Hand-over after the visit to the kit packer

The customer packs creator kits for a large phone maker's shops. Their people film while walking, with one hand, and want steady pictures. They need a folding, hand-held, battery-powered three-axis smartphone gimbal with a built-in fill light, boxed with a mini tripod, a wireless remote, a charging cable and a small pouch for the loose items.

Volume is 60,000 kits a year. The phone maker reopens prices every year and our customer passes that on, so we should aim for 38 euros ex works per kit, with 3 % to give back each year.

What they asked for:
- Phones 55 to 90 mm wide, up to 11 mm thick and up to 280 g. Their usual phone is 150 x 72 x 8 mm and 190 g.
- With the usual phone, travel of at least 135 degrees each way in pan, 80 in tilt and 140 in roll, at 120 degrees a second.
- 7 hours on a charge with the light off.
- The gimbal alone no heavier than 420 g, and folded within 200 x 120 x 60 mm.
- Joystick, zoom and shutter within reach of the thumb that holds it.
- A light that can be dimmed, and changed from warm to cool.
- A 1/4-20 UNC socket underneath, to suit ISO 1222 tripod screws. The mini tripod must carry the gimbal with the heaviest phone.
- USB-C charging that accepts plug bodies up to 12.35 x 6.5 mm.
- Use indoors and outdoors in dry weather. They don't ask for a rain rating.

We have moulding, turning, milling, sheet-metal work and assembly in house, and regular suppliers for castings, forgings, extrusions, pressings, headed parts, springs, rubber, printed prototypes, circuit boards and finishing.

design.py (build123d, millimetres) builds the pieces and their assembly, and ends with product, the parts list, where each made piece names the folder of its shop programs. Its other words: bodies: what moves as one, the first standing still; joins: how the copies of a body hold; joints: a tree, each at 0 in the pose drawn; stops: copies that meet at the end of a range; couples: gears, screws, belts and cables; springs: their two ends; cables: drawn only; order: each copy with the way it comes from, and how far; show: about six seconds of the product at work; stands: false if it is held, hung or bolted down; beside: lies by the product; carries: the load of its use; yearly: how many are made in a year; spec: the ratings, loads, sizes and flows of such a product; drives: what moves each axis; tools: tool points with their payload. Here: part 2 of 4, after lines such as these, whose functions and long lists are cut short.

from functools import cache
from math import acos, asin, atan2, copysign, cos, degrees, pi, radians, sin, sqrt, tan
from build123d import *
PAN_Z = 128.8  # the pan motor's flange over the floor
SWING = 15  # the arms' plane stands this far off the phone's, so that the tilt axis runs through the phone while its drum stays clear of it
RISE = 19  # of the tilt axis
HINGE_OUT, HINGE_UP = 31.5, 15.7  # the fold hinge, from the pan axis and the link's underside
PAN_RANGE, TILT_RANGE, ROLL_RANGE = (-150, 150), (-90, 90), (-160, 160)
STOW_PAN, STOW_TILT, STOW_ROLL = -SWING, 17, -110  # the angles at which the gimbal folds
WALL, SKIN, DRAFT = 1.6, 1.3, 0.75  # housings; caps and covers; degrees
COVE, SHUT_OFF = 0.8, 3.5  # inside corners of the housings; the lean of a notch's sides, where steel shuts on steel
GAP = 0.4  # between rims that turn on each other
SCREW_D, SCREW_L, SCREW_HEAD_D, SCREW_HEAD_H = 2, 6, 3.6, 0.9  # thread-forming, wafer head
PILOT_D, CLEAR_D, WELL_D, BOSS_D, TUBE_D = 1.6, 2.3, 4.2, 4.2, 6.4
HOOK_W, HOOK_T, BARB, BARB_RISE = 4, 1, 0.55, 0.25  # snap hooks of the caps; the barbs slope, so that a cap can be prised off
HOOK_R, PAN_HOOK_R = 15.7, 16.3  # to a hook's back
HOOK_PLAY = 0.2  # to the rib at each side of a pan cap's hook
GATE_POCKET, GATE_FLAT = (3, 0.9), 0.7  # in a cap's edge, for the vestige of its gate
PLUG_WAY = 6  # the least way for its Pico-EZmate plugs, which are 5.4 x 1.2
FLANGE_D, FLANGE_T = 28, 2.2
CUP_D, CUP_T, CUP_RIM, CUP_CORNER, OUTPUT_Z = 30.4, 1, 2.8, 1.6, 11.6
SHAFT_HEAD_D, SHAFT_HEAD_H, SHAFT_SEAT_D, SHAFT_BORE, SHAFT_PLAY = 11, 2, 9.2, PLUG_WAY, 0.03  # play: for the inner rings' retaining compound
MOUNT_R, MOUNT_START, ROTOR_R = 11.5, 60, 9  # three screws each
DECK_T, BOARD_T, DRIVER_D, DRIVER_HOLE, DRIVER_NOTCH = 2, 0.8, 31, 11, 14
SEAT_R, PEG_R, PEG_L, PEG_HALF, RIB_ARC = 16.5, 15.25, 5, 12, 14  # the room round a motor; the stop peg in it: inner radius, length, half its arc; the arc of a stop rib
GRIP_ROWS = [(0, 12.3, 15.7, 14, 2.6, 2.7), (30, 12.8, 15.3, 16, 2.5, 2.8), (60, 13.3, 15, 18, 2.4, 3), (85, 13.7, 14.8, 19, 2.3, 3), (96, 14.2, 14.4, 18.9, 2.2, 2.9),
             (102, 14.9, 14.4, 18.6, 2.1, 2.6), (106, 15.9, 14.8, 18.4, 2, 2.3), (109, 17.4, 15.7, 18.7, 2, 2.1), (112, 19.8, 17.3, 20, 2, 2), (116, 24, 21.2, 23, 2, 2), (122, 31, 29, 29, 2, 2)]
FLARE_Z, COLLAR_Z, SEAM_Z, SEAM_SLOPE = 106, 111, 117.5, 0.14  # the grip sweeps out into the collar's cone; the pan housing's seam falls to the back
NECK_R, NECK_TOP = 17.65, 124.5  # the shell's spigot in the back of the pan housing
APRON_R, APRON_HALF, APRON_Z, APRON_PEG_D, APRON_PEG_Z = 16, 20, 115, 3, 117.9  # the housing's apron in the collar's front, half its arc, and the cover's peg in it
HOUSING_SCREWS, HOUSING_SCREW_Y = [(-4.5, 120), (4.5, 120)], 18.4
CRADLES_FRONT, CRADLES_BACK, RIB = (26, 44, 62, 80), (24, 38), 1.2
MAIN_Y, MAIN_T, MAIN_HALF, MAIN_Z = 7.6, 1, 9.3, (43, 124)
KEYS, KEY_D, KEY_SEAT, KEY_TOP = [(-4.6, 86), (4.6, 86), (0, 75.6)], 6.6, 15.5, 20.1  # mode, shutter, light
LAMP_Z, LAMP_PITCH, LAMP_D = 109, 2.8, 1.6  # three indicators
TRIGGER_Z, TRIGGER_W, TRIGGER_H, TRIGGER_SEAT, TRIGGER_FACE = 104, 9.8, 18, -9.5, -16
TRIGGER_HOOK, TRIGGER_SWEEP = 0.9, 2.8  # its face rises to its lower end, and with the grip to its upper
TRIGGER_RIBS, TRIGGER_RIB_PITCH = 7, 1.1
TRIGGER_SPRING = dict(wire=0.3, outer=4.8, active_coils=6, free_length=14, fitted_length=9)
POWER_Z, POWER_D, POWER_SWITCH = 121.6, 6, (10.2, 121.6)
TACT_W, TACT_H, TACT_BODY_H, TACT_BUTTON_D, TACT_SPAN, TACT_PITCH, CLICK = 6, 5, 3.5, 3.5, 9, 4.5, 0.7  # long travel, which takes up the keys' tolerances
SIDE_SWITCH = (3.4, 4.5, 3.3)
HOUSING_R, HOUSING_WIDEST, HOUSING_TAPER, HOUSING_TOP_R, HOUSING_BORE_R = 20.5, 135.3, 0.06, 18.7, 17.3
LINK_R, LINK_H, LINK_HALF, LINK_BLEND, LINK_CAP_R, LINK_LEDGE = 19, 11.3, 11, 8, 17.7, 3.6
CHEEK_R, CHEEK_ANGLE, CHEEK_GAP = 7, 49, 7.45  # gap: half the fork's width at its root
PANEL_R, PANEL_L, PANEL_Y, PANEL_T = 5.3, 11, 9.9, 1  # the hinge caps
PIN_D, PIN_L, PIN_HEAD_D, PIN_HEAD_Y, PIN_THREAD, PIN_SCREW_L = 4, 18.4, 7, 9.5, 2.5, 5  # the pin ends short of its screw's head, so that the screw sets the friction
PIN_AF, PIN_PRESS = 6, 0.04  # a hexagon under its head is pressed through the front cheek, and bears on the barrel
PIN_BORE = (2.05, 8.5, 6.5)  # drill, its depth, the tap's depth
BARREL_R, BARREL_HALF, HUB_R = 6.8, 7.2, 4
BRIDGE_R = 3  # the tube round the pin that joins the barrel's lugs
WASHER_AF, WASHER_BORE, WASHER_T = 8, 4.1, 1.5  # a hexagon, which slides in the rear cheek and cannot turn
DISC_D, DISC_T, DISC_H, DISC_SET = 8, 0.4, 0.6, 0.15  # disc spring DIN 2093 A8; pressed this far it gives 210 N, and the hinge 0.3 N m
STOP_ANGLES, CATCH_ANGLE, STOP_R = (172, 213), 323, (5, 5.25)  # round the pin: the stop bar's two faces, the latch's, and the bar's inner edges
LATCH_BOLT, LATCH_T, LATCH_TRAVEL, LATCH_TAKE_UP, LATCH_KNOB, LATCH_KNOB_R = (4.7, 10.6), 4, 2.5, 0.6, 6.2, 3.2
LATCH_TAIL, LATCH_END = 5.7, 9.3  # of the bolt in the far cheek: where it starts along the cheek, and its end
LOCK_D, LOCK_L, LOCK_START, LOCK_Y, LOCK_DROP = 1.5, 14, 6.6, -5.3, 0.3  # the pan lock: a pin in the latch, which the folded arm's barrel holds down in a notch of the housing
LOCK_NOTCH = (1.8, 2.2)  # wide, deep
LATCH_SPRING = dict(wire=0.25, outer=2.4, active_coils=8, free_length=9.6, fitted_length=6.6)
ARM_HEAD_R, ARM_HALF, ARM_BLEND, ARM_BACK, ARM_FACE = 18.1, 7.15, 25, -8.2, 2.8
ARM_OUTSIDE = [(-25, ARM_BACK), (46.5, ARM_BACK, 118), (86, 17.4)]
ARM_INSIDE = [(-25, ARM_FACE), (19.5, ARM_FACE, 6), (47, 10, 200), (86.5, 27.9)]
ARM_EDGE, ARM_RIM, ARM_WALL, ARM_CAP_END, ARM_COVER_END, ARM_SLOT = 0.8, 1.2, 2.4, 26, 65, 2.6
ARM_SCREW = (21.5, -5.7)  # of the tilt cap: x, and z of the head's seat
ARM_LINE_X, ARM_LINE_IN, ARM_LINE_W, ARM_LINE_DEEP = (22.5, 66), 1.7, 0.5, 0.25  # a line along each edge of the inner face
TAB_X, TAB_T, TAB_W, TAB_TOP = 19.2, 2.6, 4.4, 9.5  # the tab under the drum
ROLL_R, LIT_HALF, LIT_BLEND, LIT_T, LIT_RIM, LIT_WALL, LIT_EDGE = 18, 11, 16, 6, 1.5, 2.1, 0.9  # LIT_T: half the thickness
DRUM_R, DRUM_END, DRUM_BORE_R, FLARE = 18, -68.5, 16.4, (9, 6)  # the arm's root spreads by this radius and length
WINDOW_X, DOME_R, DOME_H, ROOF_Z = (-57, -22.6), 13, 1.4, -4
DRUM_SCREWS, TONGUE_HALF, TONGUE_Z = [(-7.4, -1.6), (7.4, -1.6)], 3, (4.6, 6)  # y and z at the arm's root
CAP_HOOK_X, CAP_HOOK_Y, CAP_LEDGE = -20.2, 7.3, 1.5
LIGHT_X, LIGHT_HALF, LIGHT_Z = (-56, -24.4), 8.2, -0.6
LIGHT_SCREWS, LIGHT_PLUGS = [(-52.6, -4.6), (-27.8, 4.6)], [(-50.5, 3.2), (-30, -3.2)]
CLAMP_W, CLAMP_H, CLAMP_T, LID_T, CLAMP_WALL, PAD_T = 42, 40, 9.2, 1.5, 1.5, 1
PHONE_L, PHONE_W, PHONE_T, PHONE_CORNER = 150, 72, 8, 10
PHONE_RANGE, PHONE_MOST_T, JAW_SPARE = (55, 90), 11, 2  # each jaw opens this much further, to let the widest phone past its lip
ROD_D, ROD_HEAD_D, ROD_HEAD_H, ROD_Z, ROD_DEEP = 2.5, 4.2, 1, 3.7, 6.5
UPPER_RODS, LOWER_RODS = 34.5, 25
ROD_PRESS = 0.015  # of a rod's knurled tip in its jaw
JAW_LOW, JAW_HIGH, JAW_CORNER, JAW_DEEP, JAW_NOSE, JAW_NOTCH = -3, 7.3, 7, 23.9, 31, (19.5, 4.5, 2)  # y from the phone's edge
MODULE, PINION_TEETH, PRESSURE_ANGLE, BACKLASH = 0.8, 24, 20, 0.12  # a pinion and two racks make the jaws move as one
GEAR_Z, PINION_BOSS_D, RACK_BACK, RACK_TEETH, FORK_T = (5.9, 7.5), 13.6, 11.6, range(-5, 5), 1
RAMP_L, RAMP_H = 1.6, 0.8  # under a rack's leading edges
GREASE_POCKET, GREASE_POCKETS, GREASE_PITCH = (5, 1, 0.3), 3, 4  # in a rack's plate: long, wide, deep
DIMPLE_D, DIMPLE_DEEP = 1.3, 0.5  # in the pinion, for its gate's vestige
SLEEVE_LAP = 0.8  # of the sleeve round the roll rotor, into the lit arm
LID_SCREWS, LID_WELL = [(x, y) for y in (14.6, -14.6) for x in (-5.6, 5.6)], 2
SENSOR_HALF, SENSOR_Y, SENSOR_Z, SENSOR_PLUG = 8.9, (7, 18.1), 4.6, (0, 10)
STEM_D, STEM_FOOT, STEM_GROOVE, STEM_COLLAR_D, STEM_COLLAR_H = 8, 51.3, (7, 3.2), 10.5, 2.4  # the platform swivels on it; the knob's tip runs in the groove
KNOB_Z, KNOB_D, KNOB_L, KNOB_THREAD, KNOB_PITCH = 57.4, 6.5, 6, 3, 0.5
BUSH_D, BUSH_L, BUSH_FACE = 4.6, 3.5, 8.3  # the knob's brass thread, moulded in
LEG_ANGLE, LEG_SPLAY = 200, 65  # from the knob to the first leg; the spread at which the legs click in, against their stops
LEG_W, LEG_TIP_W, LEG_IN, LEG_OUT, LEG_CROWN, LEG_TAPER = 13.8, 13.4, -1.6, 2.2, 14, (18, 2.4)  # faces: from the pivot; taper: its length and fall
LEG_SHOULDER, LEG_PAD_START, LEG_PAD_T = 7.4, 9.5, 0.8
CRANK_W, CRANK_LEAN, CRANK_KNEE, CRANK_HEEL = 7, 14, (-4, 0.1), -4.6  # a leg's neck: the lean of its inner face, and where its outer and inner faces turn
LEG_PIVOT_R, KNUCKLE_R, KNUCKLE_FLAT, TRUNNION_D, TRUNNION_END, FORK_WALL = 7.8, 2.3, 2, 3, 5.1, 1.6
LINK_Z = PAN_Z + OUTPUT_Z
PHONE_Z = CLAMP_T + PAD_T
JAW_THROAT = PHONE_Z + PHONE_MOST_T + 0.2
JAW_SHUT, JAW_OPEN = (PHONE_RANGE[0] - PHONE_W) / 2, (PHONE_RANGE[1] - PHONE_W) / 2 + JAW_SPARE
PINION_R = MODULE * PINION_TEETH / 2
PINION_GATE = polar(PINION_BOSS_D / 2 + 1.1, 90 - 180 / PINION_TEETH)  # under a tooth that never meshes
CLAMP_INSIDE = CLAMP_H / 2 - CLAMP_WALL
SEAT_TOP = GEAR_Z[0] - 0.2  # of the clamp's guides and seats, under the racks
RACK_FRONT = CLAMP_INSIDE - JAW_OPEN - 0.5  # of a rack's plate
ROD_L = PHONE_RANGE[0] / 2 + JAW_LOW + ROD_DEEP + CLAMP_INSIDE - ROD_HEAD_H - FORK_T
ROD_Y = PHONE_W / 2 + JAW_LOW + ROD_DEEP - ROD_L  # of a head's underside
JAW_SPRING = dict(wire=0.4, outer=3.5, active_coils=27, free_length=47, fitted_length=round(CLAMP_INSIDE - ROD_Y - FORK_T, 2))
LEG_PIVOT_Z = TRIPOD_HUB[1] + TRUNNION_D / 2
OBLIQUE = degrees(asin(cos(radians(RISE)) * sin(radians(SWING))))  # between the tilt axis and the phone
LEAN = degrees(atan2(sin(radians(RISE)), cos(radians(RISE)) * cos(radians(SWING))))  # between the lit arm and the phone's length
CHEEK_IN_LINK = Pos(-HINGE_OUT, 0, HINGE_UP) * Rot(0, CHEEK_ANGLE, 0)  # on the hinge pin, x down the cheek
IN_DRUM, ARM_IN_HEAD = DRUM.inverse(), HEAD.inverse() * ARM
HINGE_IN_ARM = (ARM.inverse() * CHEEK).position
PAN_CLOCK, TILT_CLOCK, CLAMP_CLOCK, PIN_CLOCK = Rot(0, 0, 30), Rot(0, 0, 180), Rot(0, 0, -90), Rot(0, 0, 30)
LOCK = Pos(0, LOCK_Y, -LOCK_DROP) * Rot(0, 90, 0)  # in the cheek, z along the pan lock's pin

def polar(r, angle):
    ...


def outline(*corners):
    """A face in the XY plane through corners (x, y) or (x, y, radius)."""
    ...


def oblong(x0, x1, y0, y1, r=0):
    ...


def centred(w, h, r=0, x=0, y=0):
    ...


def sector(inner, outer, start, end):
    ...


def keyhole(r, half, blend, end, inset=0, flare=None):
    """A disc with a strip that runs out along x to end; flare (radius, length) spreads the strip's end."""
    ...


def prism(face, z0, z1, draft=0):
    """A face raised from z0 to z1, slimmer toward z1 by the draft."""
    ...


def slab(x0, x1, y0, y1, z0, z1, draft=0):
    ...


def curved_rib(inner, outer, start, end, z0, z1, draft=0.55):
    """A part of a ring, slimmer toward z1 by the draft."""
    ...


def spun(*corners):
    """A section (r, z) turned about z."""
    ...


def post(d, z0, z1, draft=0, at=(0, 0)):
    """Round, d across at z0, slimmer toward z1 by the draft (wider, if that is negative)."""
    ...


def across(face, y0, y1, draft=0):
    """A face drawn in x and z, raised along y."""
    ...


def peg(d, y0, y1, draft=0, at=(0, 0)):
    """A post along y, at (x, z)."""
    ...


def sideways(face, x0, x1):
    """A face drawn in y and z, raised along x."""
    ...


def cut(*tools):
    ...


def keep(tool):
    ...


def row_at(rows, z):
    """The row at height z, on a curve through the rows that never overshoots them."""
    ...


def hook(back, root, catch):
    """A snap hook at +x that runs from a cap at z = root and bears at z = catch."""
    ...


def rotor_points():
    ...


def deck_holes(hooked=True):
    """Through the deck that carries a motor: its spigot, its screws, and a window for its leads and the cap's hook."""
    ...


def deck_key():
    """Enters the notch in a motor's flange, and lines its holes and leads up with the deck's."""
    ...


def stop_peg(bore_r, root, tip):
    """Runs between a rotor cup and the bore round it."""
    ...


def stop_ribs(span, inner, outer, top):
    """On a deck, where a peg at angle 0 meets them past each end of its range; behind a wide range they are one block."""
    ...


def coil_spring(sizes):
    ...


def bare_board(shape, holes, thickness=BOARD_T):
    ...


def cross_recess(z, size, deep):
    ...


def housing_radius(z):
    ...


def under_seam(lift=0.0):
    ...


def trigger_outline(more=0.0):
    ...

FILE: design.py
def make_light_guide():
    seat, top = KEY_SEAT - MAIN_Y - MAIN_T, row_at(GRIP_ROWS, LAMP_Z)[3] - MAIN_Y - MAIN_T - 0.2
    with BuildPart() as guide:  # z from the board
        add(prism(centred(2 * LAMP_PITCH + 2.4, 2.4, 0.5), seat, 1.6, 1))
        with GridLocations(LAMP_PITCH, 0, 3, 1):
            add(spun((0, seat - 0.1), (LAMP_D / 2 - 0.1, seat - 0.1), (LAMP_D / 2 - 0.1, top - 0.3), (LAMP_D / 2 - 0.3, top), (0, top)))
    return guide.part


def make_trigger():
    """z points out of the grip, from the board's front."""
    seat, face, spring = MAIN_Y - TRIGGER_SEAT, MAIN_Y - TRIGGER_FACE, TACT_BODY_H + TRIGGER_SPRING["fitted_length"]
    half, dip = TRIGGER_H / 2 + 1, 3
    crown = lambda t: sideways(outline((-half, 0), (half, 0), (half, face + TRIGGER_SWEEP - t), (dip, face - t, 10), (3 - half, face + TRIGGER_HOOK - t, 3), (-half, face - 0.3 - t)), -10, 10)
    with BuildPart() as trigger:
        add(prism(trigger_outline(), seat, face + 4, 0.6) & crown(0))
        fillet([e for e in trigger.edges() if e.bounding_box().min.Z > seat + 1 and e.bounding_box().size.X + e.bounding_box().size.Y > 0.5 and e.center().X], 0.9)
        add(prism(trigger_outline(0.9), seat - 1, seat))
        cut(prism(trigger_outline(-1.2), seat - 2, face + 4, 1) & crown(1.5))
        add(post(3, TACT_H, face - 0.9, -0.6))  # to the switch
        add(slab(-0.5, 0.5, -2.6, 2.6, spring, face - 0.9, -0.6))  # the spring's seat
        for k in range(TRIGGER_RIBS):
            y = 0.8 - k * TRIGGER_RIB_PITCH
            z = face + (dip - y) * TRIGGER_HOOK / (dip + half - 3)
            add(slab(-2.8, 2.8, y - 0.3, y + 0.3, z - 0.5, z + 0.3))
    return trigger.part


def make_trigger_spring():
    return coil_spring(TRIGGER_SPRING)


def make_power_key():
    """x points out of the housing, z is the grip's."""
    flange, tip = sqrt((NECK_R + 0.05) ** 2 - 3.9 ** 2), POWER_SWITCH[0] + SIDE_SWITCH[0] / 2 + 0.9
    top, finger, face = housing_radius(POWER_Z) + 1, POWER_SWITCH[0] - 0.9, MAIN_Y - SIDE_SWITCH[2] - 0.25
    with BuildPart() as key:
        revolve(outline((flange - 0.5, 0), (flange - 0.5, POWER_D / 2), (top, POWER_D / 2, 0.6), (top, POWER_D / 2 - 1), (top - 0.3, POWER_D / 2 - 1.3), (top - 0.3, 0)), Axis.X)
        extrude(outline((flange, -3.9), (flange, 3.9), (tip + 1.4, 7.3), (tip, 7.3), (tip, face), (finger, face), (finger, face - 1.2), (tip + 1, face - 1.4), (flange - 1.2, 1.2), (flange - 1.2, -3.9)),
                amount=1.8, both=True)  # reaches to the switch; a finger slides on the switch's body and keeps the key from cocking
        lead_in = outline((-0.1, -1), (0.8, -1.9), (-0.1, -1.9))  # on tip and finger, which come down past the switch
        cut(across(Pos(tip, 0) * lead_in, face - 0.7, 8), sideways(Pos(face, 0) * lead_in.mirror(Plane.YZ), finger - 1, tip))
    return key.part


def housing_ports():
    """What side cores form: the power key's hole, the hole that the cover's peg is pressed into, and the seats of the two screws at the back."""
    key, front = Pos(0, 0, POWER_Z) * Rot(0, 90, 0) * post(POWER_D + 0.3, 16, 30), peg(APRON_PEG_D - 0.08, 1 - APRON_R, -30, at=(0, APRON_PEG_Z))
    return key, front, [peg(CLEAR_D, 16, 30, at=p) + peg(WELL_D - 0.2, HOUSING_SCREW_Y, 30, at=p) for p in HOUSING_SCREWS]


def make_pan_housing():
    low, top, deck = COLLAR_Z, LINK_Z - 2 * GAP, PAN_Z - DECK_T
    skin = lambda t: [(housing_radius(low) + t, low), (HOUSING_R + t, HOUSING_WIDEST, 4), (HOUSING_TOP_R + t, top)]
    key, front, screws = housing_ports()
    with BuildPart() as housing:
        revolve(Rot(0, 0, 135) * (Plane.XZ * outline((0, deck), (NECK_R - 0.05, deck, COVE), (NECK_R + 0.17, low), *skin(0), (HOUSING_BORE_R, top), (HOUSING_BORE_R - 0.2, PAN_Z, COVE), (0, PAN_Z))), Axis.Z)
        add(spun((HOUSING_BORE_R + 0.5, low), *skin(0.55), (HOUSING_BORE_R + 0.5, top)) & across(centred(3.6, 8, 1.79, y=HOUSING_WIDEST + 2), -HOUSING_R - 2, -HOUSING_BORE_R - 0.8)
            & slab(-5, 5, -30, 0, PAN_Z, top - 1.2))  # index rib
        cut(under_seam())
        add(curved_rib(APRON_R, NECK_R + 0.15, 270 - APRON_HALF, 270 + APRON_HALF, deck + 0.2, APRON_Z))
        add([slab(APRON_R, NECK_R + 0.3, *sorted((side * 2.7, side * 3.9)), deck + 0.2, POWER_Z + 1.95, DRAFT) for side in (-1, 1)])  # keep the power key from turning
        cut(key, front, *screws)
        with Locations(Pos(0, 0, PAN_Z) * PAN_CLOCK):
            cut(*deck_holes(False))
            add(deck_key())
        with Locations(Pos(0, 0, PAN_Z) * Rot(0, 0, SWING)):
            add(stop_ribs(PAN_RANGE, PEG_R + 0.2, HOUSING_BORE_R + 0.4, top - PAN_Z - 0.3))
        with Locations(Rot(0, 0, SWING + STOW_PAN) * Pos(0, LOCK_Y, top)):
            cut(slab(-HOUSING_R, -CUP_D / 2 + 1.5, -LOCK_NOTCH[0] / 2, LOCK_NOTCH[0] / 2, -LOCK_NOTCH[1], 1, -2))
    return housing.part


# ---- Pan link and fold hinge

def in_cheek(u, v):
    """From a place along and across the cheek to the link's x and z."""
    p = (CHEEK_IN_LINK * Pos(u, 0, v)).position
    return p.X, p.Z


def round_pin(r, angle):
    x, z = polar(r, angle)
    return x - HINGE_OUT, z + HINGE_UP


def link_profile():
    """The link from the side: its disc, and the cheeks that rise from it."""
    s, c = sin(radians(CHEEK_ANGLE)), cos(radians(CHEEK_ANGLE))
    return outline((LINK_R + 1, 0), (LINK_R + 1, LINK_H), (*in_cheek((HINGE_UP + CHEEK_R * c - LINK_H) / s, CHEEK_R), 4), (*in_cheek(-CHEEK_R, CHEEK_R), CHEEK_R),
                   (*in_cheek(-CHEEK_R, -CHEEK_R), CHEEK_R), (*in_cheek((HINGE_UP - CHEEK_R * c) / s, -CHEEK_R), CHEEK_R))


def panel_outline(inset=0.0):
    r = PANEL_R - inset
    return oblong(-r, PANEL_L + r, -r, r, r)


def knob_outline(more=0.0, swept=False):
    r = LATCH_KNOB_R + more
    start, end = LATCH_KNOB - more - swept * LATCH_TAKE_UP, LATCH_KNOB + 2 * LATCH_KNOB_R + more + swept * LATCH_TRAVEL
    return outline((start, -r), (end, -r, r), (end, r, r), (start, r))


def pin_hexagon(af):
    return outline(*[polar(af / sqrt(3), 60 * k) for k in range(6)])


def cheek_ports(side):
    """What a side core forms in one cheek: the cap's recess and the bolt's slot; at the front the pin's seat and the bed of the latch's plate, at the back the washer's socket."""
    inside, start = side * (CHEEK_GAP - 0.3), LATCH_BOLT[0] if side < 0 else LATCH_TAIL
    ports = across(panel_outline(), side * PANEL_Y, side * 30)
    ports += across(oblong(start - LATCH_TAKE_UP, LATCH_BOLT[1] + LATCH_TRAVEL, -LATCH_T / 2 - 0.03, LATCH_T / 2 + 0.2), inside, side * 20)
    if side < 0:
        ports += [peg(PIN_HEAD_D - PIN_PRESS, -PIN_HEAD_Y, -20), across(PIN_CLOCK * pin_hexagon(PIN_AF - PIN_PRESS), inside, -20), across(knob_outline(0.9, True), 1.1 - PANEL_Y, -20)]
    else:
        ports += across(PIN_CLOCK * pin_hexagon(WASHER_AF + 0.05), inside, 20)
    return CHEEK_IN_LINK * ports


def link_windows():
    """Through the floor: under the two ledges of the cap's hooks, under the wall for the harness, and under the pan lock's pin, which it guides."""
    catch = slab(PAN_HOOK_R - 0.1, PAN_HOOK_R + BARB + 0.2, -HOOK_W / 2 - 0.4, HOOK_W / 2 + 0.4, LINK_LEDGE, -1, -3)
    r, seat = LOCK_D / 2 + 0.08, LATCH_BOLT[1] + LATCH_SPRING["fitted_length"] - 0.1
    roof, foot = in_cheek(seat, r - LOCK_DROP), in_cheek(seat, -r - LOCK_DROP)
    lock = across(outline(roof, foot, (foot[0] - 0.1, -2), in_cheek(seat + 7, r - LOCK_DROP)), LOCK_Y - r, LOCK_Y + r)
    return [Rot(0, 0, 90) * catch, Rot(0, 0, -90) * catch, slab(-LINK_R - 1.5, -LINK_R + 3, -PLUG_WAY / 2, PLUG_WAY / 2, 5, -1, -3), lock]


def make_pan_link():
    top, seat, half = HINGE_UP + CHEEK_R + 1, LATCH_BOLT[1] + LATCH_SPRING["fitted_length"], HOOK_W / 2 + HOOK_PLAY
    with BuildPart() as fork:  # the room between the cheeks, less its floor, the stop bar and the latch spring's seat
        add(slab(-50, -10, -CHEEK_GAP, CHEEK_GAP, 0, top, -0.55))
        cut(post(2 * LINK_R, -1, top + 1, DRAFT))
        cut(across(outline((0, -1), (0, WALL), (*in_cheek(13.9, WALL - CHEEK_R), 3), in_cheek(4.8, WALL - CHEEK_R), in_cheek(4.8, -12), (-HINGE_OUT, -1)), -9, 9))
        cut(across(outline(*[round_pin(r, a) for r, a in zip((STOP_R[0], 9, 9, STOP_R[1]), sorted(STOP_ANGLES * 2))]), -9, 9))
        cut(across(outline(in_cheek(seat, -2.6), in_cheek(seat, 2.2), (-LINK_R + 1, in_cheek(seat, 2.2)[1]), (-LINK_R + 1, 0), (in_cheek(seat, -2.6)[0], 0)), -9, LOCK_Y + 2))
    with BuildPart() as link:
        add(prism(keyhole(LINK_R, LINK_HALF, LINK_BLEND, -45), 0, top, DRAFT))
        keep(across(link_profile(), -30, 30))
        cut(fork.part, cheek_ports(-1), cheek_ports(1))
        cut(spun((0, WALL), (LINK_CAP_R - 0.7, WALL, COVE), (LINK_CAP_R - 0.55, LINK_H - SKIN), (LINK_CAP_R, LINK_H - SKIN), (LINK_CAP_R, top), (0, top)))
        add([post(BOSS_D, SCREW_L + 0.4, 1, -DRAFT, p) for p in rotor_points()])
        with PolarLocations(0, 3):
            add(slab(ROTOR_R, LINK_CAP_R - 0.2, -RIB / 2, RIB / 2, SCREW_L, 1, -DRAFT))  # ribs take the arm's moment from the wall to the screws
        with PolarLocations(0, 2, 90):  # a ledge for each of the cap's hooks, between two ribs that keep the cap from turning
            add(slab(PAN_HOOK_R + 0.05, LINK_CAP_R - 0.2, -half - RIB / 2, half + RIB / 2, LINK_LEDGE, LINK_LEDGE + 1.2))
            add([slab(PAN_HOOK_R - HOOK_T, LINK_CAP_R - 0.2, *sorted((side * half, side * (half + RIB))), 1, SCREW_L, DRAFT) for side in (-1, 1)])
        add(stop_peg(HOUSING_BORE_R - 0.2, 0.5, -PEG_L))
        cut(post(SHAFT_HEAD_D + 0.1, -1, WALL + 1), *[post(PILOT_D, -1, SCREW_L + 1, at=p) for p in rotor_points()], *link_windows())
    return link.part


def make_pan_cap():
    r, under = LINK_CAP_R - 0.1, LINK_H - SKIN
    with BuildPart() as cap:
        revolve(Plane.XZ * outline((0, under), (r, under), (r, LINK_H, 0.3), (r - 2, LINK_H), (r - 3, LINK_H + 0.3), (0, LINK_H + 0.3)), Axis.Z)
        with PolarLocations(0, 2, 90):
            add(hook(PAN_HOOK_R, under + 0.2, LINK_LEDGE))
        cut(slab(-r - 1, GATE_FLAT - LINK_CAP_R, -r, r, under - 1, LINK_H + 1))  # a flat toward the fork: it takes the gate, and a blade to prise the cap off
    return cap.part


def hinge_cap(window):
    with BuildPart() as cap:
        extrude(panel_outline(0.1), amount=PANEL_T, dir=(0, 0, 1))
        Cylinder(PIN_HEAD_D / 2 + 0.1, 4 * PANEL_T, mode=Mode.SUBTRACT)
        if window:
            cut(prism(knob_outline(0.2, True), -1, 2))
    return cap.part


def make_latch_cap():
    return hinge_cap(True)


def make_hinge_cap():
    return hinge_cap(False)


def make_latch():
    """In the cheek's frame. Its bolt bears in both cheeks; the wedge on it lies under the catches of the arm's two lugs and takes up the play."""
    (nose, back), half, face = LATCH_BOLT, LATCH_T / 2, -PANEL_Y - PANEL_T
    wedge = tan(radians(CATCH_ANGLE + CHEEK_ANGLE))
    with BuildPart() as latch:
        add(across(outline((nose, -half + 0.5), (nose + 0.5, -half), (back, -half), (back, half), (half / wedge, half), (nose, nose * wedge)), 0.9 - PANEL_Y, LATCH_END))
        cut(slab(0, LATCH_TAIL, BARREL_HALF, 20, -LATCH_T, LATCH_T))
        add(across(knob_outline(0.7), 1 - PANEL_Y, 0.1 - PANEL_Y))  # keeps the bolt from cocking
        add(across(knob_outline(), 0.1 - PANEL_Y, face + 0.1))
        add(Plane.XZ * Pos(LATCH_KNOB + LATCH_KNOB_R + 0.6, 0) * spun((0, -face - 0.2), (1.5, -face - 0.2), (1.5, 0.9 - face, 0.7), (0, 0.9 - face)))
        cut(LOCK * post(LOCK_D, LOCK_START, back + 1))
    return latch.part


def spring_pin(d, length):
    """Coiled, ISO 8750."""
    r, bore = d / 2 + 0.01, d / 2 - 0.26
    with BuildPart() as pin:
        revolve(Plane.XZ * outline((bore, 0), (r - 0.1, 0), (r, 0.4), (r, length - 0.4), (r - 0.1, length), (bore, length)), Axis.Z)
    return pin.part


def make_lock_pin():
    """It also guides the latch's spring."""
    return spring_pin(LOCK_D, LOCK_L)


def make_latch_spring():
    return coil_spring(LATCH_SPRING)


def pin_section():
    """The hinge pin's outside as (r, z), from its tip to its head, before the hexagon."""
    r, head = PIN_D / 2, PIN_HEAD_D / 2
    return [(r - 0.3, -PIN_L), (r, 0.3 - PIN_L), (r, 0), (head, 0), (head, 1.2), (head - 0.3, 1.5)]


def make_hinge_pin():
    tip, (drill, drilled, tapped) = -PIN_L, PIN_BORE
    with BuildPart() as pin:
        revolve(Plane.XZ * outline((0, tip + drilled + 0.3 * drill), (drill / 2, tip + drilled), (drill / 2, tip + tapped), (PIN_THREAD / 2, tip + tapped),
                                   (PIN_THREAD / 2, tip), *pin_section(), (0, 1.5)), Axis.Z)
        extrude(pin_hexagon(PIN_AF), amount=PIN_HEAD_Y - BARREL_HALF, dir=(0, 0, -1))
    return pin.part


def make_hinge_screw():
    r, head = PIN_THREAD / 2, PIN_HEAD_D / 2
    with BuildPart() as screw:
        revolve(Plane.XZ * outline((0, -PIN_SCREW_L), (r - 0.3, -PIN_SCREW_L), (r, 0.3 - PIN_SCREW_L), (r, 0), (head, 0), (head, 1.5, 0.5), (0, 1.5)), Axis.Z)
        cut(*cross_recess(1.5, 2.8, 1.3))
    return screw.part


def make_friction_washer():
    with BuildPart() as washer:  # it goes in through the far cheek, carries the pin's tip in it, and keeps the arm's drag off the screw
        with BuildSketch() as flat:
            add(pin_hexagon(WASHER_AF))
            fillet(flat.vertices(), WASHER_T / 2)
            Circle(WASHER_BORE / 2, mode=Mode.SUBTRACT)
        extrude(amount=WASHER_T)
    return washer.part


def make_disc_spring():
    inner, outer = PIN_D / 2 + 0.1, DISC_D / 2
    with BuildPart() as disc:
        revolve(Plane.XZ * outline((outer, 0), (outer, DISC_T), (inner, DISC_H), (inner, DISC_H - DISC_T)), Axis.Z)
    return disc.part


# ---- Main arm

def below(line, depth=0.0):
    """All that lies behind a side line of the main arm, shifted toward the phone by depth."""
    points, corners = [Vector(*c[:2]) for c in line], []
    normals = [(b - a).normalized().rotate(Axis.Z, 90) for a, b in zip(points, points[1:])]
    for c, p, m, n in zip(line, points, [normals[0], *normals], [*normals, normals[-1]]):
        q = p + (m + n) * (depth / (1 + m.dot(n)))
        corners.append((q.X, q.Y, c[2] - depth) if len(c) > 2 else (q.X, q.Y))
    return across(outline(*corners, (corners[-1][0], -40), (corners[0][0], -40)), -40, 40)


def arm_plan(inset, end=84, top=29):
    return prism(keyhole(ARM_HEAD_R, ARM_HALF, ARM_BLEND, end, inset), ARM_BACK - 1, top, 0.6)


def at_hinge(r, angle):
    """In the arm's x and z, from an angle round the pin as it stands open."""
    x, z = polar(r, angle + 90 - RISE)
    return HINGE_IN_ARM.X + x, HINGE_IN_ARM.Z + z


def barrel_ports(side):
    """What a side core forms in one lug: half of the pin's hole, and the relief in which the stop bar and the latch lie."""
    pin, inside = (HINGE_IN_ARM.X, HINGE_IN_ARM.Z), side * (ARM_SLOT - 0.2)
    relief = Pos(*pin) * Rot(0, 0, 90 - RISE) * sector(HUB_R, CHEEK_R + 0.3, STOP_ANGLES[0], CATCH_ANGLE)
    return [peg(PIN_D + 0.08, 0, side * 20, at=pin), across(relief, inside, side * 20)]


def barrel_gap():
    """Parts the barrel into two lugs under a hood, between which the harness lies free however the arm is folded."""
    x, z = HINGE_IN_ARM.X, HINGE_IN_ARM.Z
    section = outline((x - 4.6, z), (x - 4.5, z + 3.6), (x - 2, z + 4.9), (x - 2.1, z + 12), (x + 12, z + 12), (x + 12, z))
    return across(section, -5, 5) & slab(x - 10, x + 15, -ARM_SLOT, ARM_SLOT, z, z + 12, -0.6)


def barrel_bridge():
    """Carries the disc spring's thrust from lug to lug; a web ties it to the hood."""
    x, z, half = HINGE_IN_ARM.X, HINGE_IN_ARM.Z, ARM_SLOT + 0.2
    web = outline((x - BRIDGE_R, z), (x - BRIDGE_R - 0.1, z + 4.9), (x - 2, z + 4.9), (x - 1.9, z))
    return [peg(2 * BRIDGE_R, -half, half, at=(x, z)), across(web, -half, half)]

@cache
def arm_room():
    """The driver board's room, the channel for the harness, and the slot that takes it round the pin."""
    deep = below(ARM_INSIDE, -ARM_WALL) - post(2 * SEAT_R + 2 * WALL, -DECK_T, 30, -DRAFT)
    slot = slab(ARM_COVER_END - 4, 90, -ARM_SLOT, ARM_SLOT, HINGE_IN_ARM.Z, -5, -0.6)
    return (arm_plan(ARM_RIM + 0.6, ARM_COVER_END - 0.8) + slot) & deep


def make_main_arm():
    x, z, (u, seat) = HINGE_IN_ARM.X, HINGE_IN_ARM.Z, ARM_SCREW
    with BuildPart() as arm:
        add(arm_plan(0) & below(ARM_INSIDE))
        cut(below(ARM_OUTSIDE))
        rims = [e for e in arm.edges() if e.bounding_box().size.X > 0.5 and e.bounding_box().min.X < 80]
        fillet(rims, ARM_EDGE)
        cut(across(outline(at_hinge(20, 48), (x, z), at_hinge(20, STOP_ANGLES[0] + 20), at_hinge(40, 273), at_hinge(40, 3)), -10, 10))
        with Locations(Pos(x, 0, z) * Rot(90, 0, 0)):
            add(spun((0, -BARREL_HALF), (BARREL_R, -BARREL_HALF, 0.3), (BARREL_R, BARREL_HALF, 0.3), (0, BARREL_HALF)))
        add(prism(oblong(TAB_X, TAB_X + TAB_T, -TAB_W / 2, TAB_W / 2, 0.8), ARM_FACE - 0.5, TAB_TOP, 2))
        add(Pos(0, 0.6 - ARM_HEAD_R, ARM_FACE) * spun((0, -2), (1.2, -1.7, 0.7), (1.2, -0.1), (0, -0.1)))  # index pip, beside the drum's rib
        cut((arm_plan(ARM_LINE_IN) - arm_plan(ARM_LINE_IN + ARM_LINE_W) - below(ARM_INSIDE, -ARM_LINE_DEEP)) & slab(*ARM_LINE_X, -20, 20, 0, 25))
        cut(barrel_gap(), arm_room() - post(BOSS_D, seat + 1.2, 20, -DRAFT, (u, 0)))
        add(barrel_bridge())
        cut(*barrel_ports(-1), *barrel_ports(1))
        cut(arm_plan(ARM_RIM, ARM_COVER_END) & below(ARM_OUTSIDE, SKIN), post(2 * SEAT_R, 0, ARM_FACE + 1))
        cut(post(PILOT_D, seat, seat + SCREW_L + 1, at=(u, 0)))
        with Locations(TILT_CLOCK):
            cut(*deck_holes())
            add(deck_key())
        add(stop_ribs(TILT_RANGE, FLANGE_D / 2 + 0.4, SEAT_R + 0.3, CUP_RIM - 0.3))
    return arm.part


def make_main_arm_cover():
    """Welded by ultrasound into its rebate, on a shear joint that is drawn as welded. It closes the channel to a box, which takes the head's twist."""
    with BuildPart() as cover:
        add(arm_plan(ARM_RIM, ARM_COVER_END) & below(ARM_OUTSIDE, SKIN))
        cut(below(ARM_OUTSIDE), slab(-30, ARM_CAP_END, -30, 30, -20, 20))
    return cover.part


def arm_well():
    u, seat = ARM_SCREW
    return post(WELL_D, seat, seat - 5, -DRAFT, (u, 0))


def tilt_cap_notch():
    """A flat on the rim: it takes the gate, and leaves a slot for a blade to prise the cap off."""
    return slab(-ARM_HEAD_R, ARM_HEAD_R, ARM_HEAD_R - ARM_RIM - GATE_FLAT, ARM_HEAD_R, ARM_BACK - 1, 0)


def make_tilt_cap():
    u, seat = ARM_SCREW
    with BuildPart() as cap:
        add(arm_plan(ARM_RIM + 0.12, ARM_COVER_END) & below(ARM_OUTSIDE, SKIN))
        add(post(TUBE_D, seat + 1.2, seat - 4, -DRAFT, (u, 0)))
        cut(below(ARM_OUTSIDE), slab(ARM_CAP_END - 0.15, 90, -30, 30, -20, 20), arm_well(), tilt_cap_notch(), post(CLEAR_D, seat - 1, seat + 2, at=(u, 0)))
        with Locations(TILT_CLOCK):
            add(hook(HOOK_R, ARM_BACK + SKIN - 0.2, 0))
    return cap.part


# ---- Lit arm

def lit_plan(inset, end, z0, z1, draft=0):
    return prism(keyhole(ROLL_R, LIT_HALF, LIT_BLEND, end, inset), z0, z1, draft)


def beyond(x):
    """All of the lit arm's side of a plane across it, in the drum's frame."""
    return IN_DRUM * slab(x, 40, -40, 40, -40, 40)


def make_tilt_drum():
    """In its rotor's frame. A piece of its own, since it stands askew to the arm and would need a slanted slide"""
    rim = ARM_FACE + GAP
    with BuildPart() as room:  # round three screw bosses, whose ribs centre the shaft
        add(post(2 * DRUM_BORE_R, 0, 30, 0.6) - beyond(DRUM_END - WALL))
        fillet([e for e in room.edges() if e.geom_type != GeomType.LINE and e.center().Z > OUTPUT_Z], COVE)
        with PolarLocations(0, 3):
            cut(post(BOSS_D, OUTPUT_Z, 30, -0.6, (ROTOR_R, 0)) + slab(SHAFT_HEAD_D / 2 + 0.06, ROTOR_R, -0.6, 0.6, OUTPUT_Z, 30, -0.6))
        with Locations(IN_DRUM * ARM_IN_HEAD):
            cut(curved_rib(PEG_R - 0.2, DRUM_R, -PEG_HALF - 2, PEG_HALF + 2, 30, 0))  # the stop peg's root
    with BuildPart() as drum:
        add(post(2 * DRUM_R, rim, 30, 0.5) - beyond(DRUM_END))
        fillet([e for e in drum.edges() if e.geom_type != GeomType.LINE and e.center().Z > OUTPUT_Z], 0.7)
        add(Pos(DRUM_R - 0.5, 0, 0) * spun((0, rim), (1.4, rim), (1.35, rim + 4.5, 0.8), (0, rim + 4.9)))  # index rib
        cut(room.part, *[post(PILOT_D, OUTPUT_Z - 1, OUTPUT_Z + SCREW_L + 0.4, at=p) for p in rotor_points()])
        cut(*[post(CLEAR_D + 0.2, OUTPUT_Z, 30, at=tuple((IN_DRUM * Pos(DRUM_END - WALL / 2, y, z)).position)[:2]) for y, z in DRUM_SCREWS])
        cut(slab((IN_DRUM * Pos(DRUM_END, 0, TONGUE_Z[1] + 0.05)).position.X, 3, -TONGUE_HALF - 0.05, TONGUE_HALF + 0.05, 16, 30))  # for the harness and the arm's tongue
        with Locations(IN_DRUM * ARM_IN_HEAD):
            add(stop_peg(SEAT_R, rim + 0.5, 0.5))
    return drum.part


@cache
def lit_throat():
    """From the arm's root into the channel, between two screw bosses."""
    half, floor = LIT_HALF - LIT_WALL, LIT_T - WALL - 0.1
    rows = [(DRUM_END - 2, 0.6, ROOF_Z - 4.9), (DRUM_END, 0.5, ROOF_Z - 4.6), (DRUM_END + 4, 0.2, ROOF_Z - 1.6), (WINDOW_X[0] + 0.7, -0.2, ROOF_Z + 0.15)]
    with BuildPart() as throat:
        loft([Plane.YZ.offset(x) * oblong(-half - more, half + more, roof, floor + more / 2, 1) for x, more, roof in rows], ruled=True)
        with Locations(Plane.YZ):
            cut(*[post(BOSS_D, DRUM_END - 3, WINDOW_X[0] + 1, -0.55, p) for p in DRUM_SCREWS], *[slab(*sorted((y, 2 * y)), z - 1.5, z + 1.5, DRUM_END - 3, WINDOW_X[0] + 1, -0.55) for y, z in DRUM_SCREWS])
            add([post(PILOT_D, DRUM_END - 1, DRUM_END + SCREW_L - 0.8, at=p) for p in DRUM_SCREWS])
            add(post(CLEAR_D, DRUM_END - 1, DRUM_END + 0.4, 3, (0, ROOF_Z - 4)))  # clears a rotor screw's tip
    return throat.part


@cache
def lit_room():
    """The channel behind the diffuser, and the driver board's room."""
    with BuildPart() as room:
        add(lit_plan(LIT_WALL - 0.1, WINDOW_X[0] - 0.1, -LIT_T - 3, LIT_T - WALL - 0.1, DRAFT))
        cut(post(2 * SEAT_R + 2 * WALL, -DECK_T, LIT_T + 1, -DRAFT))
        cut(*[post(BOSS_D, LIGHT_Z, LIT_T, -DRAFT, p) for p in LIGHT_SCREWS])
        with Locations((CAP_HOOK_X, 0)), PolarLocations(0, 2, 90):
            cut(slab(CAP_HOOK_Y + 0.05, LIT_HALF, -HOOK_W / 2, HOOK_W / 2, CAP_LEDGE - 1.2, CAP_LEDGE))
        add([post(PILOT_D, LIGHT_Z - 1, LIGHT_Z - BOARD_T + SCREW_L + 0.4, at=p) for p in LIGHT_SCREWS])
        add(lit_plan(LIT_RIM, WINDOW_X[0] - 0.1, -LIT_T - 3, SKIN - LIT_T))
    return room.part


def lit_windows():
    """Over the ledges of the cap's two side hooks."""
    window = slab(CAP_HOOK_Y - 0.1, LIT_HALF - LIT_WALL + 0.05, -HOOK_W / 2 - 0.2, HOOK_W / 2 + 0.2, CAP_LEDGE, LIT_T + 1, -DRAFT)
    return [Pos(CAP_HOOK_X, 0) * Rot(0, 0, turn) * window for turn in (90, -90)]


def make_tilt_arm():
    root, length = DRUM_END - 1, WINDOW_X[0] - 0.5 - DRUM_END
    plan = keyhole(ROLL_R, LIT_HALF, LIT_BLEND, root, flare=FLARE)
    with BuildPart() as side:
        with BuildSketch(Plane.XZ):
            with BuildLine():
                Polyline((DRUM_END + length, -LIT_T), (ROLL_R + 1, -LIT_T), (ROLL_R + 1, LIT_T), (root + 7, LIT_T))
                TangentArc((root + 7, LIT_T), (root - 0.2, LIT_T + 3), tangent=(-1, 0))
                Spline((DRUM_END + length, -LIT_T), (root - 0.2, -LIT_T - 7.6), tangents=((-1, 0), (-0.25, -1)))
                Line((root - 0.2, LIT_T + 3), (root - 0.2, -LIT_T - 7.6))
            make_face()
        extrude(amount=30, both=True)
    with BuildPart() as arm:
        add([prism(plan, 0, -16, DRAFT), prism(plan, 0, 12, DRAFT)])
        keep(side.part)
        fillet([e for e in arm.edges() if e.bounding_box().size.X > 1 and abs(e.center().Z) > LIT_T - 0.1 and e.bounding_box().size.Z < 9], LIT_EDGE)
        keep(slab(DRUM_END, 40, -40, 40, -40, 40))
        (low, high), tip = TONGUE_Z, DRUM_END - WALL + 0.1
        add(across(outline((DRUM_END + 1, low), (DRUM_END + 1, high), (DRUM_END, high), (tip, high - WALL * tan(radians(OBLIQUE))), (tip, low)), -TONGUE_HALF, TONGUE_HALF))  # locates the drum
        scoop = prism(outline((DRUM_END + 0.8, 0), (DRUM_END + 4.5, -2.4, 6), (WINDOW_X[0] - 1.6, -2.4, 0.5), (WINDOW_X[0] - 1.6, 2.4, 0.5), (DRUM_END + 4.5, 2.4, 6)), -20, 0)
        cut(scoop - Pos(0.3, 0, 0.5) * side.part - slab(DRUM_END + 3, DRUM_END + 8, -0.5, 0.5, -20, 0))  # a scoop with a rib in it
        cut(lit_throat(), lit_room(), spun((0, 0), (SEAT_R + 0.05, 0, COVE), (SEAT_R + 0.15, LIT_T + 1), (0, LIT_T + 1)), *deck_holes(), *lit_windows())
        add(deck_key())
        with Locations(Rot(0, 0, LEAN + 90)):
            add(stop_ribs(ROLL_RANGE, PEG_R + 0.2, SEAT_R + 0.6, LIT_T - SLEEVE_LAP - GAP))
    return arm.part


def roll_cap_pocket():
    """Under the cap's straight edge, beside the diffuser's tongue; its gate lies in it."""
    (wide, deep), edge = GATE_POCKET, WINDOW_X[1]
    return slab(edge - 0.1, edge + deep, CAP_HOOK_Y - 0.3 - wide, CAP_HOOK_Y - 0.3, SKIN - LIT_T + 0.1, SKIN - LIT_T - 0.7)


def make_roll_cap():
    face, under = -LIT_T, SKIN - LIT_T
    dome = lambda r, z: spun((0, z - DOME_H), (r * 0.55, z - DOME_H, r * 2.2), (r, z), (r, z + 0.5), (0, z + 0.5))
    with BuildPart() as cap:
        add(lit_plan(LIT_RIM + 0.1, -40, face, under) & slab(WINDOW_X[1], 30, -30, 30, -10, 0))
        add(spun((0, face - 0.4), (DOME_R + 1.6, face - 0.4), (DOME_R + 2.4, face), (DOME_R + 2.4, face + 0.5), (0, face + 0.5)))
        add(dome(DOME_R, face - 0.3))
        cut(dome(DOME_R - 1, under + 0.01), roll_cap_pocket())
        add(hook(HOOK_R, under - 0.2, 0))
        with Locations((CAP_HOOK_X, 0)), PolarLocations(0, 2, 90):
            add(hook(CAP_HOOK_Y, under - 0.2, CAP_LEDGE))
    return cap.part


def make_diffuser():
    (left, right), half, under = WINDOW_X, LIT_HALF - LIT_RIM - 0.1, SKIN - LIT_T
    with BuildPart() as diffuser:
        add(prism(oblong(left, right - 0.1, -half, half, 0.4), -LIT_T, under))
        with GridLocations(0, 7, 1, 2):  # two toes under the arm's roof, and a tongue under the cap
            add(across(outline((left, under - 0.2), (left + 2, under - 0.2), (left + 2, ROOF_Z + 1.1), (left - 1.3, ROOF_Z + 1.1), (left - 1.3, ROOF_Z + 0.08), (left, ROOF_Z + 0.08)), -1.5, 1.5))
        add(slab(right - 3, right + 1.6, -3.5, 3.5, under, under + 1.1))
    return diffuser.part


def light_outline():
    return oblong(*LIGHT_X, -LIGHT_HALF, LIGHT_HALF, 1)


def light_holes():
    """Seen from the diffuser."""
    return [(x, -y, 2.2) for x, y in LIGHT_SCREWS]


def make_light_board():
    return bare_board(light_outline(), light_holes())


# ---- Clamp

def rod_places():
    """x of each rod, and the way its jaw lies."""
    return [(side * span / 2, way) for span, way in ((UPPER_RODS, 1), (LOWER_RODS, -1)) for side in (-1, 1)]


def fork_on(x, way):
    """What a rack's fork takes of a rod's length, between head and spring; one rod of each jaw has one."""
    return FORK_T if x * way > 0 else 0


def spring_bed(x, way):
    """A trough under a spring, whose end stops fork or head when the jaw is open."""
    r = JAW_SPRING["outer"] / 2 + 0.1
    section = oblong(x - 2.4, x + 2.4, 1, ROD_Z - 1.1) - centred(2 * r, 2 * r, r, x, ROD_Z)
    return across(section.face(), way * (ROD_Y + JAW_OPEN + fork_on(x, way)), way * (CLAMP_INSIDE + 0.3))


def rod_slots():
    """Through the body's end walls, open toward the lid."""
    r, high = ROD_D / 2 + 0.1, CLAMP_T - ROD_Z
    foot, mouth = r * tan(radians(45 - SHUT_OFF / 2)), r / cos(radians(SHUT_OFF)) + high * tan(radians(SHUT_OFF))
    section = outline((-foot, -r, r - 0.01), (foot, -r, r - 0.01), (mouth, high), (-mouth, high))
    return [across(Pos(x, ROD_Z) * section, way * (CLAMP_INSIDE - FORK_T - 0.1), way * CLAMP_H) for x, way in rod_places()]


def make_clamp_body():
    top, bay = CLAMP_T - LID_T, LOWER_RODS / 2 - ROD_HEAD_D / 2 - 0.15
    rim, tip = LIT_T - SLEEVE_LAP - OUTPUT_Z, CUP_RIM - OUTPUT_Z
    with BuildPart() as sleeve:  # it centres and hides the rotor's cup; a part of it runs on as the stop peg
        revolve(Plane.XZ * outline((PEG_R - 1, 0.5), (SEAT_R + 1, 0.5), (SEAT_R + 1, 0), (SEAT_R - 0.1, 0, COVE), (SEAT_R - 0.2, tip), (PEG_R + 0.1, tip), (PEG_R, 0, COVE), (PEG_R - 1, 0)), Axis.Z)
        cut(curved_rib(PEG_R - 1, SEAT_R + 1, PEG_HALF - 90, 270 - PEG_HALF, tip - 0.1, rim))
    with BuildPart() as room:
        add(slab(CLAMP_WALL - CLAMP_W / 2 - 0.1, CLAMP_W / 2 - CLAMP_WALL + 0.1, -CLAMP_INSIDE, CLAMP_INSIDE, CLAMP_WALL, top + 1, -0.55))
        fillet(room.edges().group_by(Axis.Z)[0], COVE / 2)
    with BuildPart() as body:
        add(prism(centred(CLAMP_W, CLAMP_H, 0.8), top, 0, DRAFT))
        cut(room.part)
        for side in (-1, 1):  # guides for the inner rods' heads, which brace the end walls
            add(slab(*sorted((side * bay, side * (bay - 0.9))), -CLAMP_INSIDE - 0.3, CLAMP_INSIDE + 0.3, SEAT_TOP, 1, -0.55))
        add([spring_bed(x, way) for x, way in rod_places()])
        add([slab(x - 2.4, x + 2.4, *sorted((end * (CLAMP_INSIDE - FORK_T), end * (CLAMP_INSIDE + 0.3))), 1, SEAT_TOP, 0.55)
             for x, way in rod_places() if not fork_on(x, way) for end in (-1, 1)])  # seats that give the other two springs the same length, and on which their rods' heads land as the forks do
        add(curved_rib(SHAFT_HEAD_D / 2 + 0.05, PINION_BOSS_D / 2, 125, 415, 1, top - 0.1))  # the pinion's axle, open for the harness
        with Locations(CLAMP_CLOCK):  # the pinion rests on these
            add([post(BOSS_D + 0.5, GEAR_Z[0], 1, -0.55, p) for p in rotor_points()])
            cut(*[post(PILOT_D, -1, top, at=p) for p in rotor_points()], post(SHAFT_HEAD_D + 0.1, -1, CLAMP_WALL + 1))
        add([post(BOSS_D, SENSOR_Z + BOARD_T * (y < 0), 1, -DRAFT, (x, y)) for x, y in LID_SCREWS])
        cut(*[post(PILOT_D, CLAMP_T - LID_WELL - SCREW_L - 0.5, top, at=p) for p in LID_SCREWS])
        cut(*rod_slots())
        for x, way in rod_places():
            cut(slab(*sorted(copysign(u, x) for u in (PINION_R - MODULE - 0.2, RACK_BACK + 0.2)), *sorted((way * (CLAMP_INSIDE - 0.1), way * CLAMP_H)), GEAR_Z[0] - 0.1, top + 1))  # for a rack's end
        add(sleeve.part)
        add(slab(-2.1, 2.1, 0.2 - CLAMP_H / 2, 0.6 - SEAT_R, 0.5, -1.6))  # index lug
    return body.part


def make_clamp_lid():
    under = CLAMP_T - LID_T
    with BuildPart() as lid:
        extrude(Pos(0, 0, under) * centred(CLAMP_W, CLAMP_H, 0.8), amount=LID_T, dir=(0, 0, 1))
        chamfer(lid.edges().group_by(Axis.Z)[-1], 0.4)
        for x, way in rod_places():  # tongues close the rods' slots
            sides = sorted(copysign(u, x) for u in (max(abs(x) - ROD_D / 2, RACK_BACK + 0.2), abs(x) + ROD_D / 2))
            add(slab(*sides, *sorted((way * CLAMP_INSIDE, way * (CLAMP_H / 2 - 0.1))), ROD_Z + ROD_D / 2 + 0.1, under + 0.2))
        add([post(TUBE_D - 0.6, SENSOR_Z + BOARD_T, under + 0.2, at=p) for p in LID_SCREWS])
        with Locations(*[(x, y, CLAMP_T) for x, y in LID_SCREWS]):
            CounterBoreHole(CLEAR_D / 2, WELL_D / 2 - 0.2, LID_WELL, 5)
    return lid.part


def make_pinion():
    """Involute teeth; a gap lies on x."""
    base, tip, root = PINION_R * cos(radians(PRESSURE_ANGLE)), PINION_R + 0.9 * MODULE, PINION_R - 1.25 * MODULE
    involute = lambda r: degrees(sqrt(max(0, (r / base) ** 2 - 1)) - acos(min(1, base / r)))
    half = lambda r: degrees((pi * MODULE - BACKLASH) / 4 / PINION_R) + involute(PINION_R) - involute(r)
    with BuildSketch(mode=Mode.PRIVATE) as tooth:
        with BuildLine():
            for side in (-1, 1):
                Line(polar(root - 0.2, side * half(base)), polar(base, side * half(base)))
                ThreePointArc(*[polar(r, side * half(r)) for r in (base, PINION_R, tip)])
            for r in (root - 0.2, tip):
                Line(polar(r, -half(r)), polar(r, half(r)))
        make_face()
    with BuildPart() as pinion:
        with BuildSketch():
            Circle(root)
            with PolarLocations(0, PINION_TEETH, 180 / PINION_TEETH):
                add(tooth.sketch)
            Circle(PINION_BOSS_D / 2 + 0.05, mode=Mode.SUBTRACT)
        extrude(amount=GEAR_Z[1] - GEAR_Z[0])
        cut(post(DIMPLE_D, GEAR_Z[1] - GEAR_Z[0] - DIMPLE_DEEP, 5, at=PINION_GATE))
    return pinion.part


def rack_teeth():
    """The corners of a rack's teeth; the first and the last lie on their root line."""
    pitch, flank = pi * MODULE, tan(radians(PRESSURE_ANGLE))
    half = (pitch - BACKLASH) / 4
    return [(PINION_R + h, k * pitch + side * (half + h * flank)) for k in RACK_TEETH for side, h in ((-1, 1.25 * MODULE), (-1, -MODULE), (1, -MODULE), (1, 1.25 * MODULE))]


def rack_ramps():
    """Under the toothed strip's end and the plate's front edge: they lead the other jaw's free rod head under the rack as the jaws open."""
    (root, end), low = rack_teeth()[-1], GEAR_Z[0]
    return [sideways(outline((y - RAMP_L, low), (y, low + RAMP_H), (y + RAMP_H, low)), x, CLAMP_W) for x, y in ((root + 0.3, end), (RACK_BACK, RACK_FRONT))]


def rack(span):
    """Its jaw lies at +y. The plate runs along the body's side wall; two forks hold the head of the rod at x = span / 2 between them."""
    teeth, (low, high), (long, wide, deep) = rack_teeth(), GEAR_Z, GREASE_POCKET
    root, side, rear = teeth[0][0], CLAMP_W / 2 - CLAMP_WALL, ROD_Y - ROD_HEAD_H - FORK_T
    r, slot, foot = ROD_HEAD_D / 2, ROD_D / 2 + 0.05, CLAMP_WALL + 0.2
    with BuildPart() as part:
        add(prism(outline(*teeth, (RACK_BACK, teeth[-1][1]), (RACK_BACK, teeth[0][1])), low, high))
        add(slab(root + 0.1, side, rear, RACK_FRONT, low, high))
        add([slab(span / 2 - r, span / 2 + r, y, y + FORK_T, low, foot, 0.55) for y in (rear, ROD_Y)])
        cut(across(oblong(span / 2 - slot, span / 2 + slot, -slot, ROD_Z + slot, slot), rear - 1, 0), *rack_ramps())
        with Locations(((RACK_BACK + side) / 2, (rear + RACK_FRONT) / 2)), GridLocations(0, GREASE_PITCH, 1, GREASE_POCKETS):  # they keep damping grease between plate and lid
            cut(slab(-long / 2, long / 2, -wide / 2, wide / 2, high, high - deep, 10))
    return part.part


def make_upper_rack():
    return rack(UPPER_RODS)


def make_lower_rack():
    return rack(LOWER_RODS)


def make_clamp_pad():
    with BuildPart() as pad:
        extrude(centred(CLAMP_W - 6, CLAMP_H - 4, 3), amount=PAD_T, dir=(0, 0, 1))
    return pad.part


def sensor_outline():
    return oblong(-SENSOR_HALF, SENSOR_HALF, *SENSOR_Y, 0.8)


def sensor_holes():
    return [(x, y, 2.2) for x, y in LID_SCREWS if y > 0]


def make_sensor_board():
    return bare_board(sensor_outline(), sensor_holes())


def jaw_throat():
    """The room for the phone under the jaw's lip, and the notch in its back."""
    (w, h, t), lean = JAW_NOTCH, tan(radians(SHUT_OFF))
    return [sideways(outline((-5, CLAMP_T - 6 * lean), (PAD_T - 0.2, CLAMP_T), (PAD_T - 0.2, JAW_THROAT), (JAW_LOW, JAW_THROAT + 1.1), (-5, JAW_THROAT + 1.5)), -30, 30),
            across(oblong(-w / 2 - h * lean, w / 2 + h * lean, -20, t + 0.1), JAW_LOW - 1, JAW_LOW + h, SHUT_OFF)]


def make_jaw():
    """y points away from the phone's edge, which lies at 0. One moulding takes either pair of rods."""
    half, notch_t = CLAMP_W / 2, JAW_NOTCH[2]
    rows = [(-0.2, 1, 1), (1, 0, 0), (CLAMP_T - 1.3, 0, 0), (JAW_DEEP - 2.2, half - JAW_NOSE / 2, 1.4), (JAW_DEEP + 0.1, half - JAW_NOSE / 2 + 2, 3)]  # z, and how far side and top draw in
    with BuildPart() as jaw:
        loft([Pos(0, 0, z) * outline((side - half, JAW_LOW), (half - side, JAW_LOW), (half - side - 0.2, JAW_HIGH - top, JAW_CORNER - top), (side - half + 0.2, JAW_HIGH - top, JAW_CORNER - top))
              for z, side, top in rows], ruled=True)
        keep(sideways(outline((JAW_LOW - 1, -0.02), (JAW_HIGH + 1, 0.13), (JAW_HIGH + 1, JAW_DEEP - 0.13), (JAW_LOW - 1, JAW_DEEP + 0.02)), -30, 30))
        cut(*jaw_throat())
        cut(across(oblong(-LOWER_RODS / 2 + 2.8, LOWER_RODS / 2 - 2.8, notch_t + WALL, CLAMP_T - 1.4, 0.6), JAW_LOW - 1, JAW_HIGH - 1.8, 1))  # cored
        with GridLocations((UPPER_RODS + LOWER_RODS) / 2 - 1, 0, 2, 1):
            cut(across(oblong(-3.2, 3.2, ROD_Z + ROD_D / 2 + 1.3, CLAMP_T - 1.25, 0.6), JAW_LOW - 1, JAW_HIGH - 3, 1))
        with GridLocations(8.8, 0, 3, 1):
            cut(across(oblong(-3.7, 3.7, PHONE_Z + 0.4, JAW_THROAT - 2, 0.6), 0, JAW_HIGH - 3, 1))
        cut(*[Plane.XZ * Pos(x, ROD_Z) * spun((0, 1 - JAW_LOW), (ROD_D / 2 + 0.3, 1 - JAW_LOW), (ROD_D / 2 + 0.3, -JAW_LOW), ((ROD_D - ROD_PRESS) / 2, -JAW_LOW - 0.4),
                                              ((ROD_D - ROD_PRESS) / 2, -JAW_LOW - ROD_DEEP), (0, -JAW_LOW - ROD_DEEP)) for x, _ in rod_places()])
    return jaw.part


def make_jaw_pad():
    with BuildPart() as pad:
        extrude(centred(JAW_NOSE - 1, PHONE_MOST_T, 1.5), amount=PAD_T, dir=(0, 0, 1))
    return pad.part


def rod_section():
    r, head = ROD_D / 2, ROD_HEAD_D / 2
    return [(0, -ROD_HEAD_H), (head - 0.25, -ROD_HEAD_H), (head, 0.25 - ROD_HEAD_H), (head, -0.1), (head - 0.1, 0), (r, 0), (r, ROD_L - 0.4), (r - 0.25, ROD_L), (0, ROD_L)]


def make_guide_rod():
    with BuildPart() as rod:  # its tip is knurled
        revolve(Plane.XZ * outline(*rod_section()), Axis.Z)
    return rod.part


def make_jaw_spring():
    return coil_spring(JAW_SPRING)


def make_phone():
    """Its back lies on z = 0; the camera is at -x."""
    lens = (15.5 - PHONE_L / 2, PHONE_W / 2 - 10)
    with BuildPart() as phone:
        extrude(centred(PHONE_L, PHONE_W, PHONE_CORNER), amount=PHONE_T, dir=(0, 0, 1))
        fillet(phone.edges().filter_by(Plane.XY), 2.2)
        add(prism(centred(24, 11, 5.4, *lens), 0.5, -0.8, 15))
        with Locations(lens), GridLocations(7.2, 0, 3, 1):
            cut(post(4.6, -1, -0.4))
        for x, w, way in ((-42, 15, 1), (-37, 9, -1), (-50, 9, -1), (-62, 5, -1)):  # side keys
            add(across(centred(w, 2.4, 1.1, x, PHONE_T / 2), way * (PHONE_W / 2 - 1), way * (PHONE_W / 2 + 0.6)))
    return phone.part


# ---- Tripod

def on_knob(shape):
    """From z along the knob, measured from the stem's axis, to the tripod's frame."""
    return Pos(0, 0, KNOB_Z) * Rot(0, 90, 0) * shape


def knob_bore():
    """What the pin forms that holds the bush in the mould."""
    return on_knob(post(KNOB_THREAD, STEM_D / 2 - 0.5, 30) + post(BUSH_D, BUSH_FACE, 30))


def leg_frames():
    """On each pivot, as the leg lies folded: x along the trunnions, y up, z outward."""
    return [Rot(0, 0, LEG_ANGLE + 90 + 120 * k) * Pos(0, -LEG_PIVOT_R, LEG_PIVOT_Z) * Rot(90, 0, 0) for k in range(3)]


def crank_inside(y):
    return y * tan(radians(CRANK_LEAN)) - KNUCKLE_R / cos(radians(CRANK_LEAN))


def crank_outline():
    """A leg's neck from the side. The knuckle's flat faces the brake when the leg is open."""
    with BuildSketch(mode=Mode.PRIVATE) as crank:
        Circle(KNUCKLE_R)
        add(outline(polar(KNUCKLE_R, 270 + CRANK_LEAN), polar(KNUCKLE_R, 130), (*CRANK_KNEE, 2.5), (-LEG_PAD_START, LEG_OUT - 0.8), (0.1 - LEG_PAD_START, LEG_IN - LEG_PAD_T), (CRANK_HEEL, crank_inside(CRANK_HEEL), 6)))
        add(Rot(0, 0, LEG_SPLAY) * oblong(KNUCKLE_FLAT, 4, -2, 2), mode=Mode.SUBTRACT)
    return crank.face()


def star(half, reach, corner):
    """Three arms, one toward each leg."""
    crotch = half / sqrt(3)
    return outline(*[(*tuple(Vector(x, y).rotate(Axis.Z, LEG_ANGLE + 120 * k))[:2], corner) for k in range(3) for x, y in ((reach, -half), (reach, half), (crotch, half))])
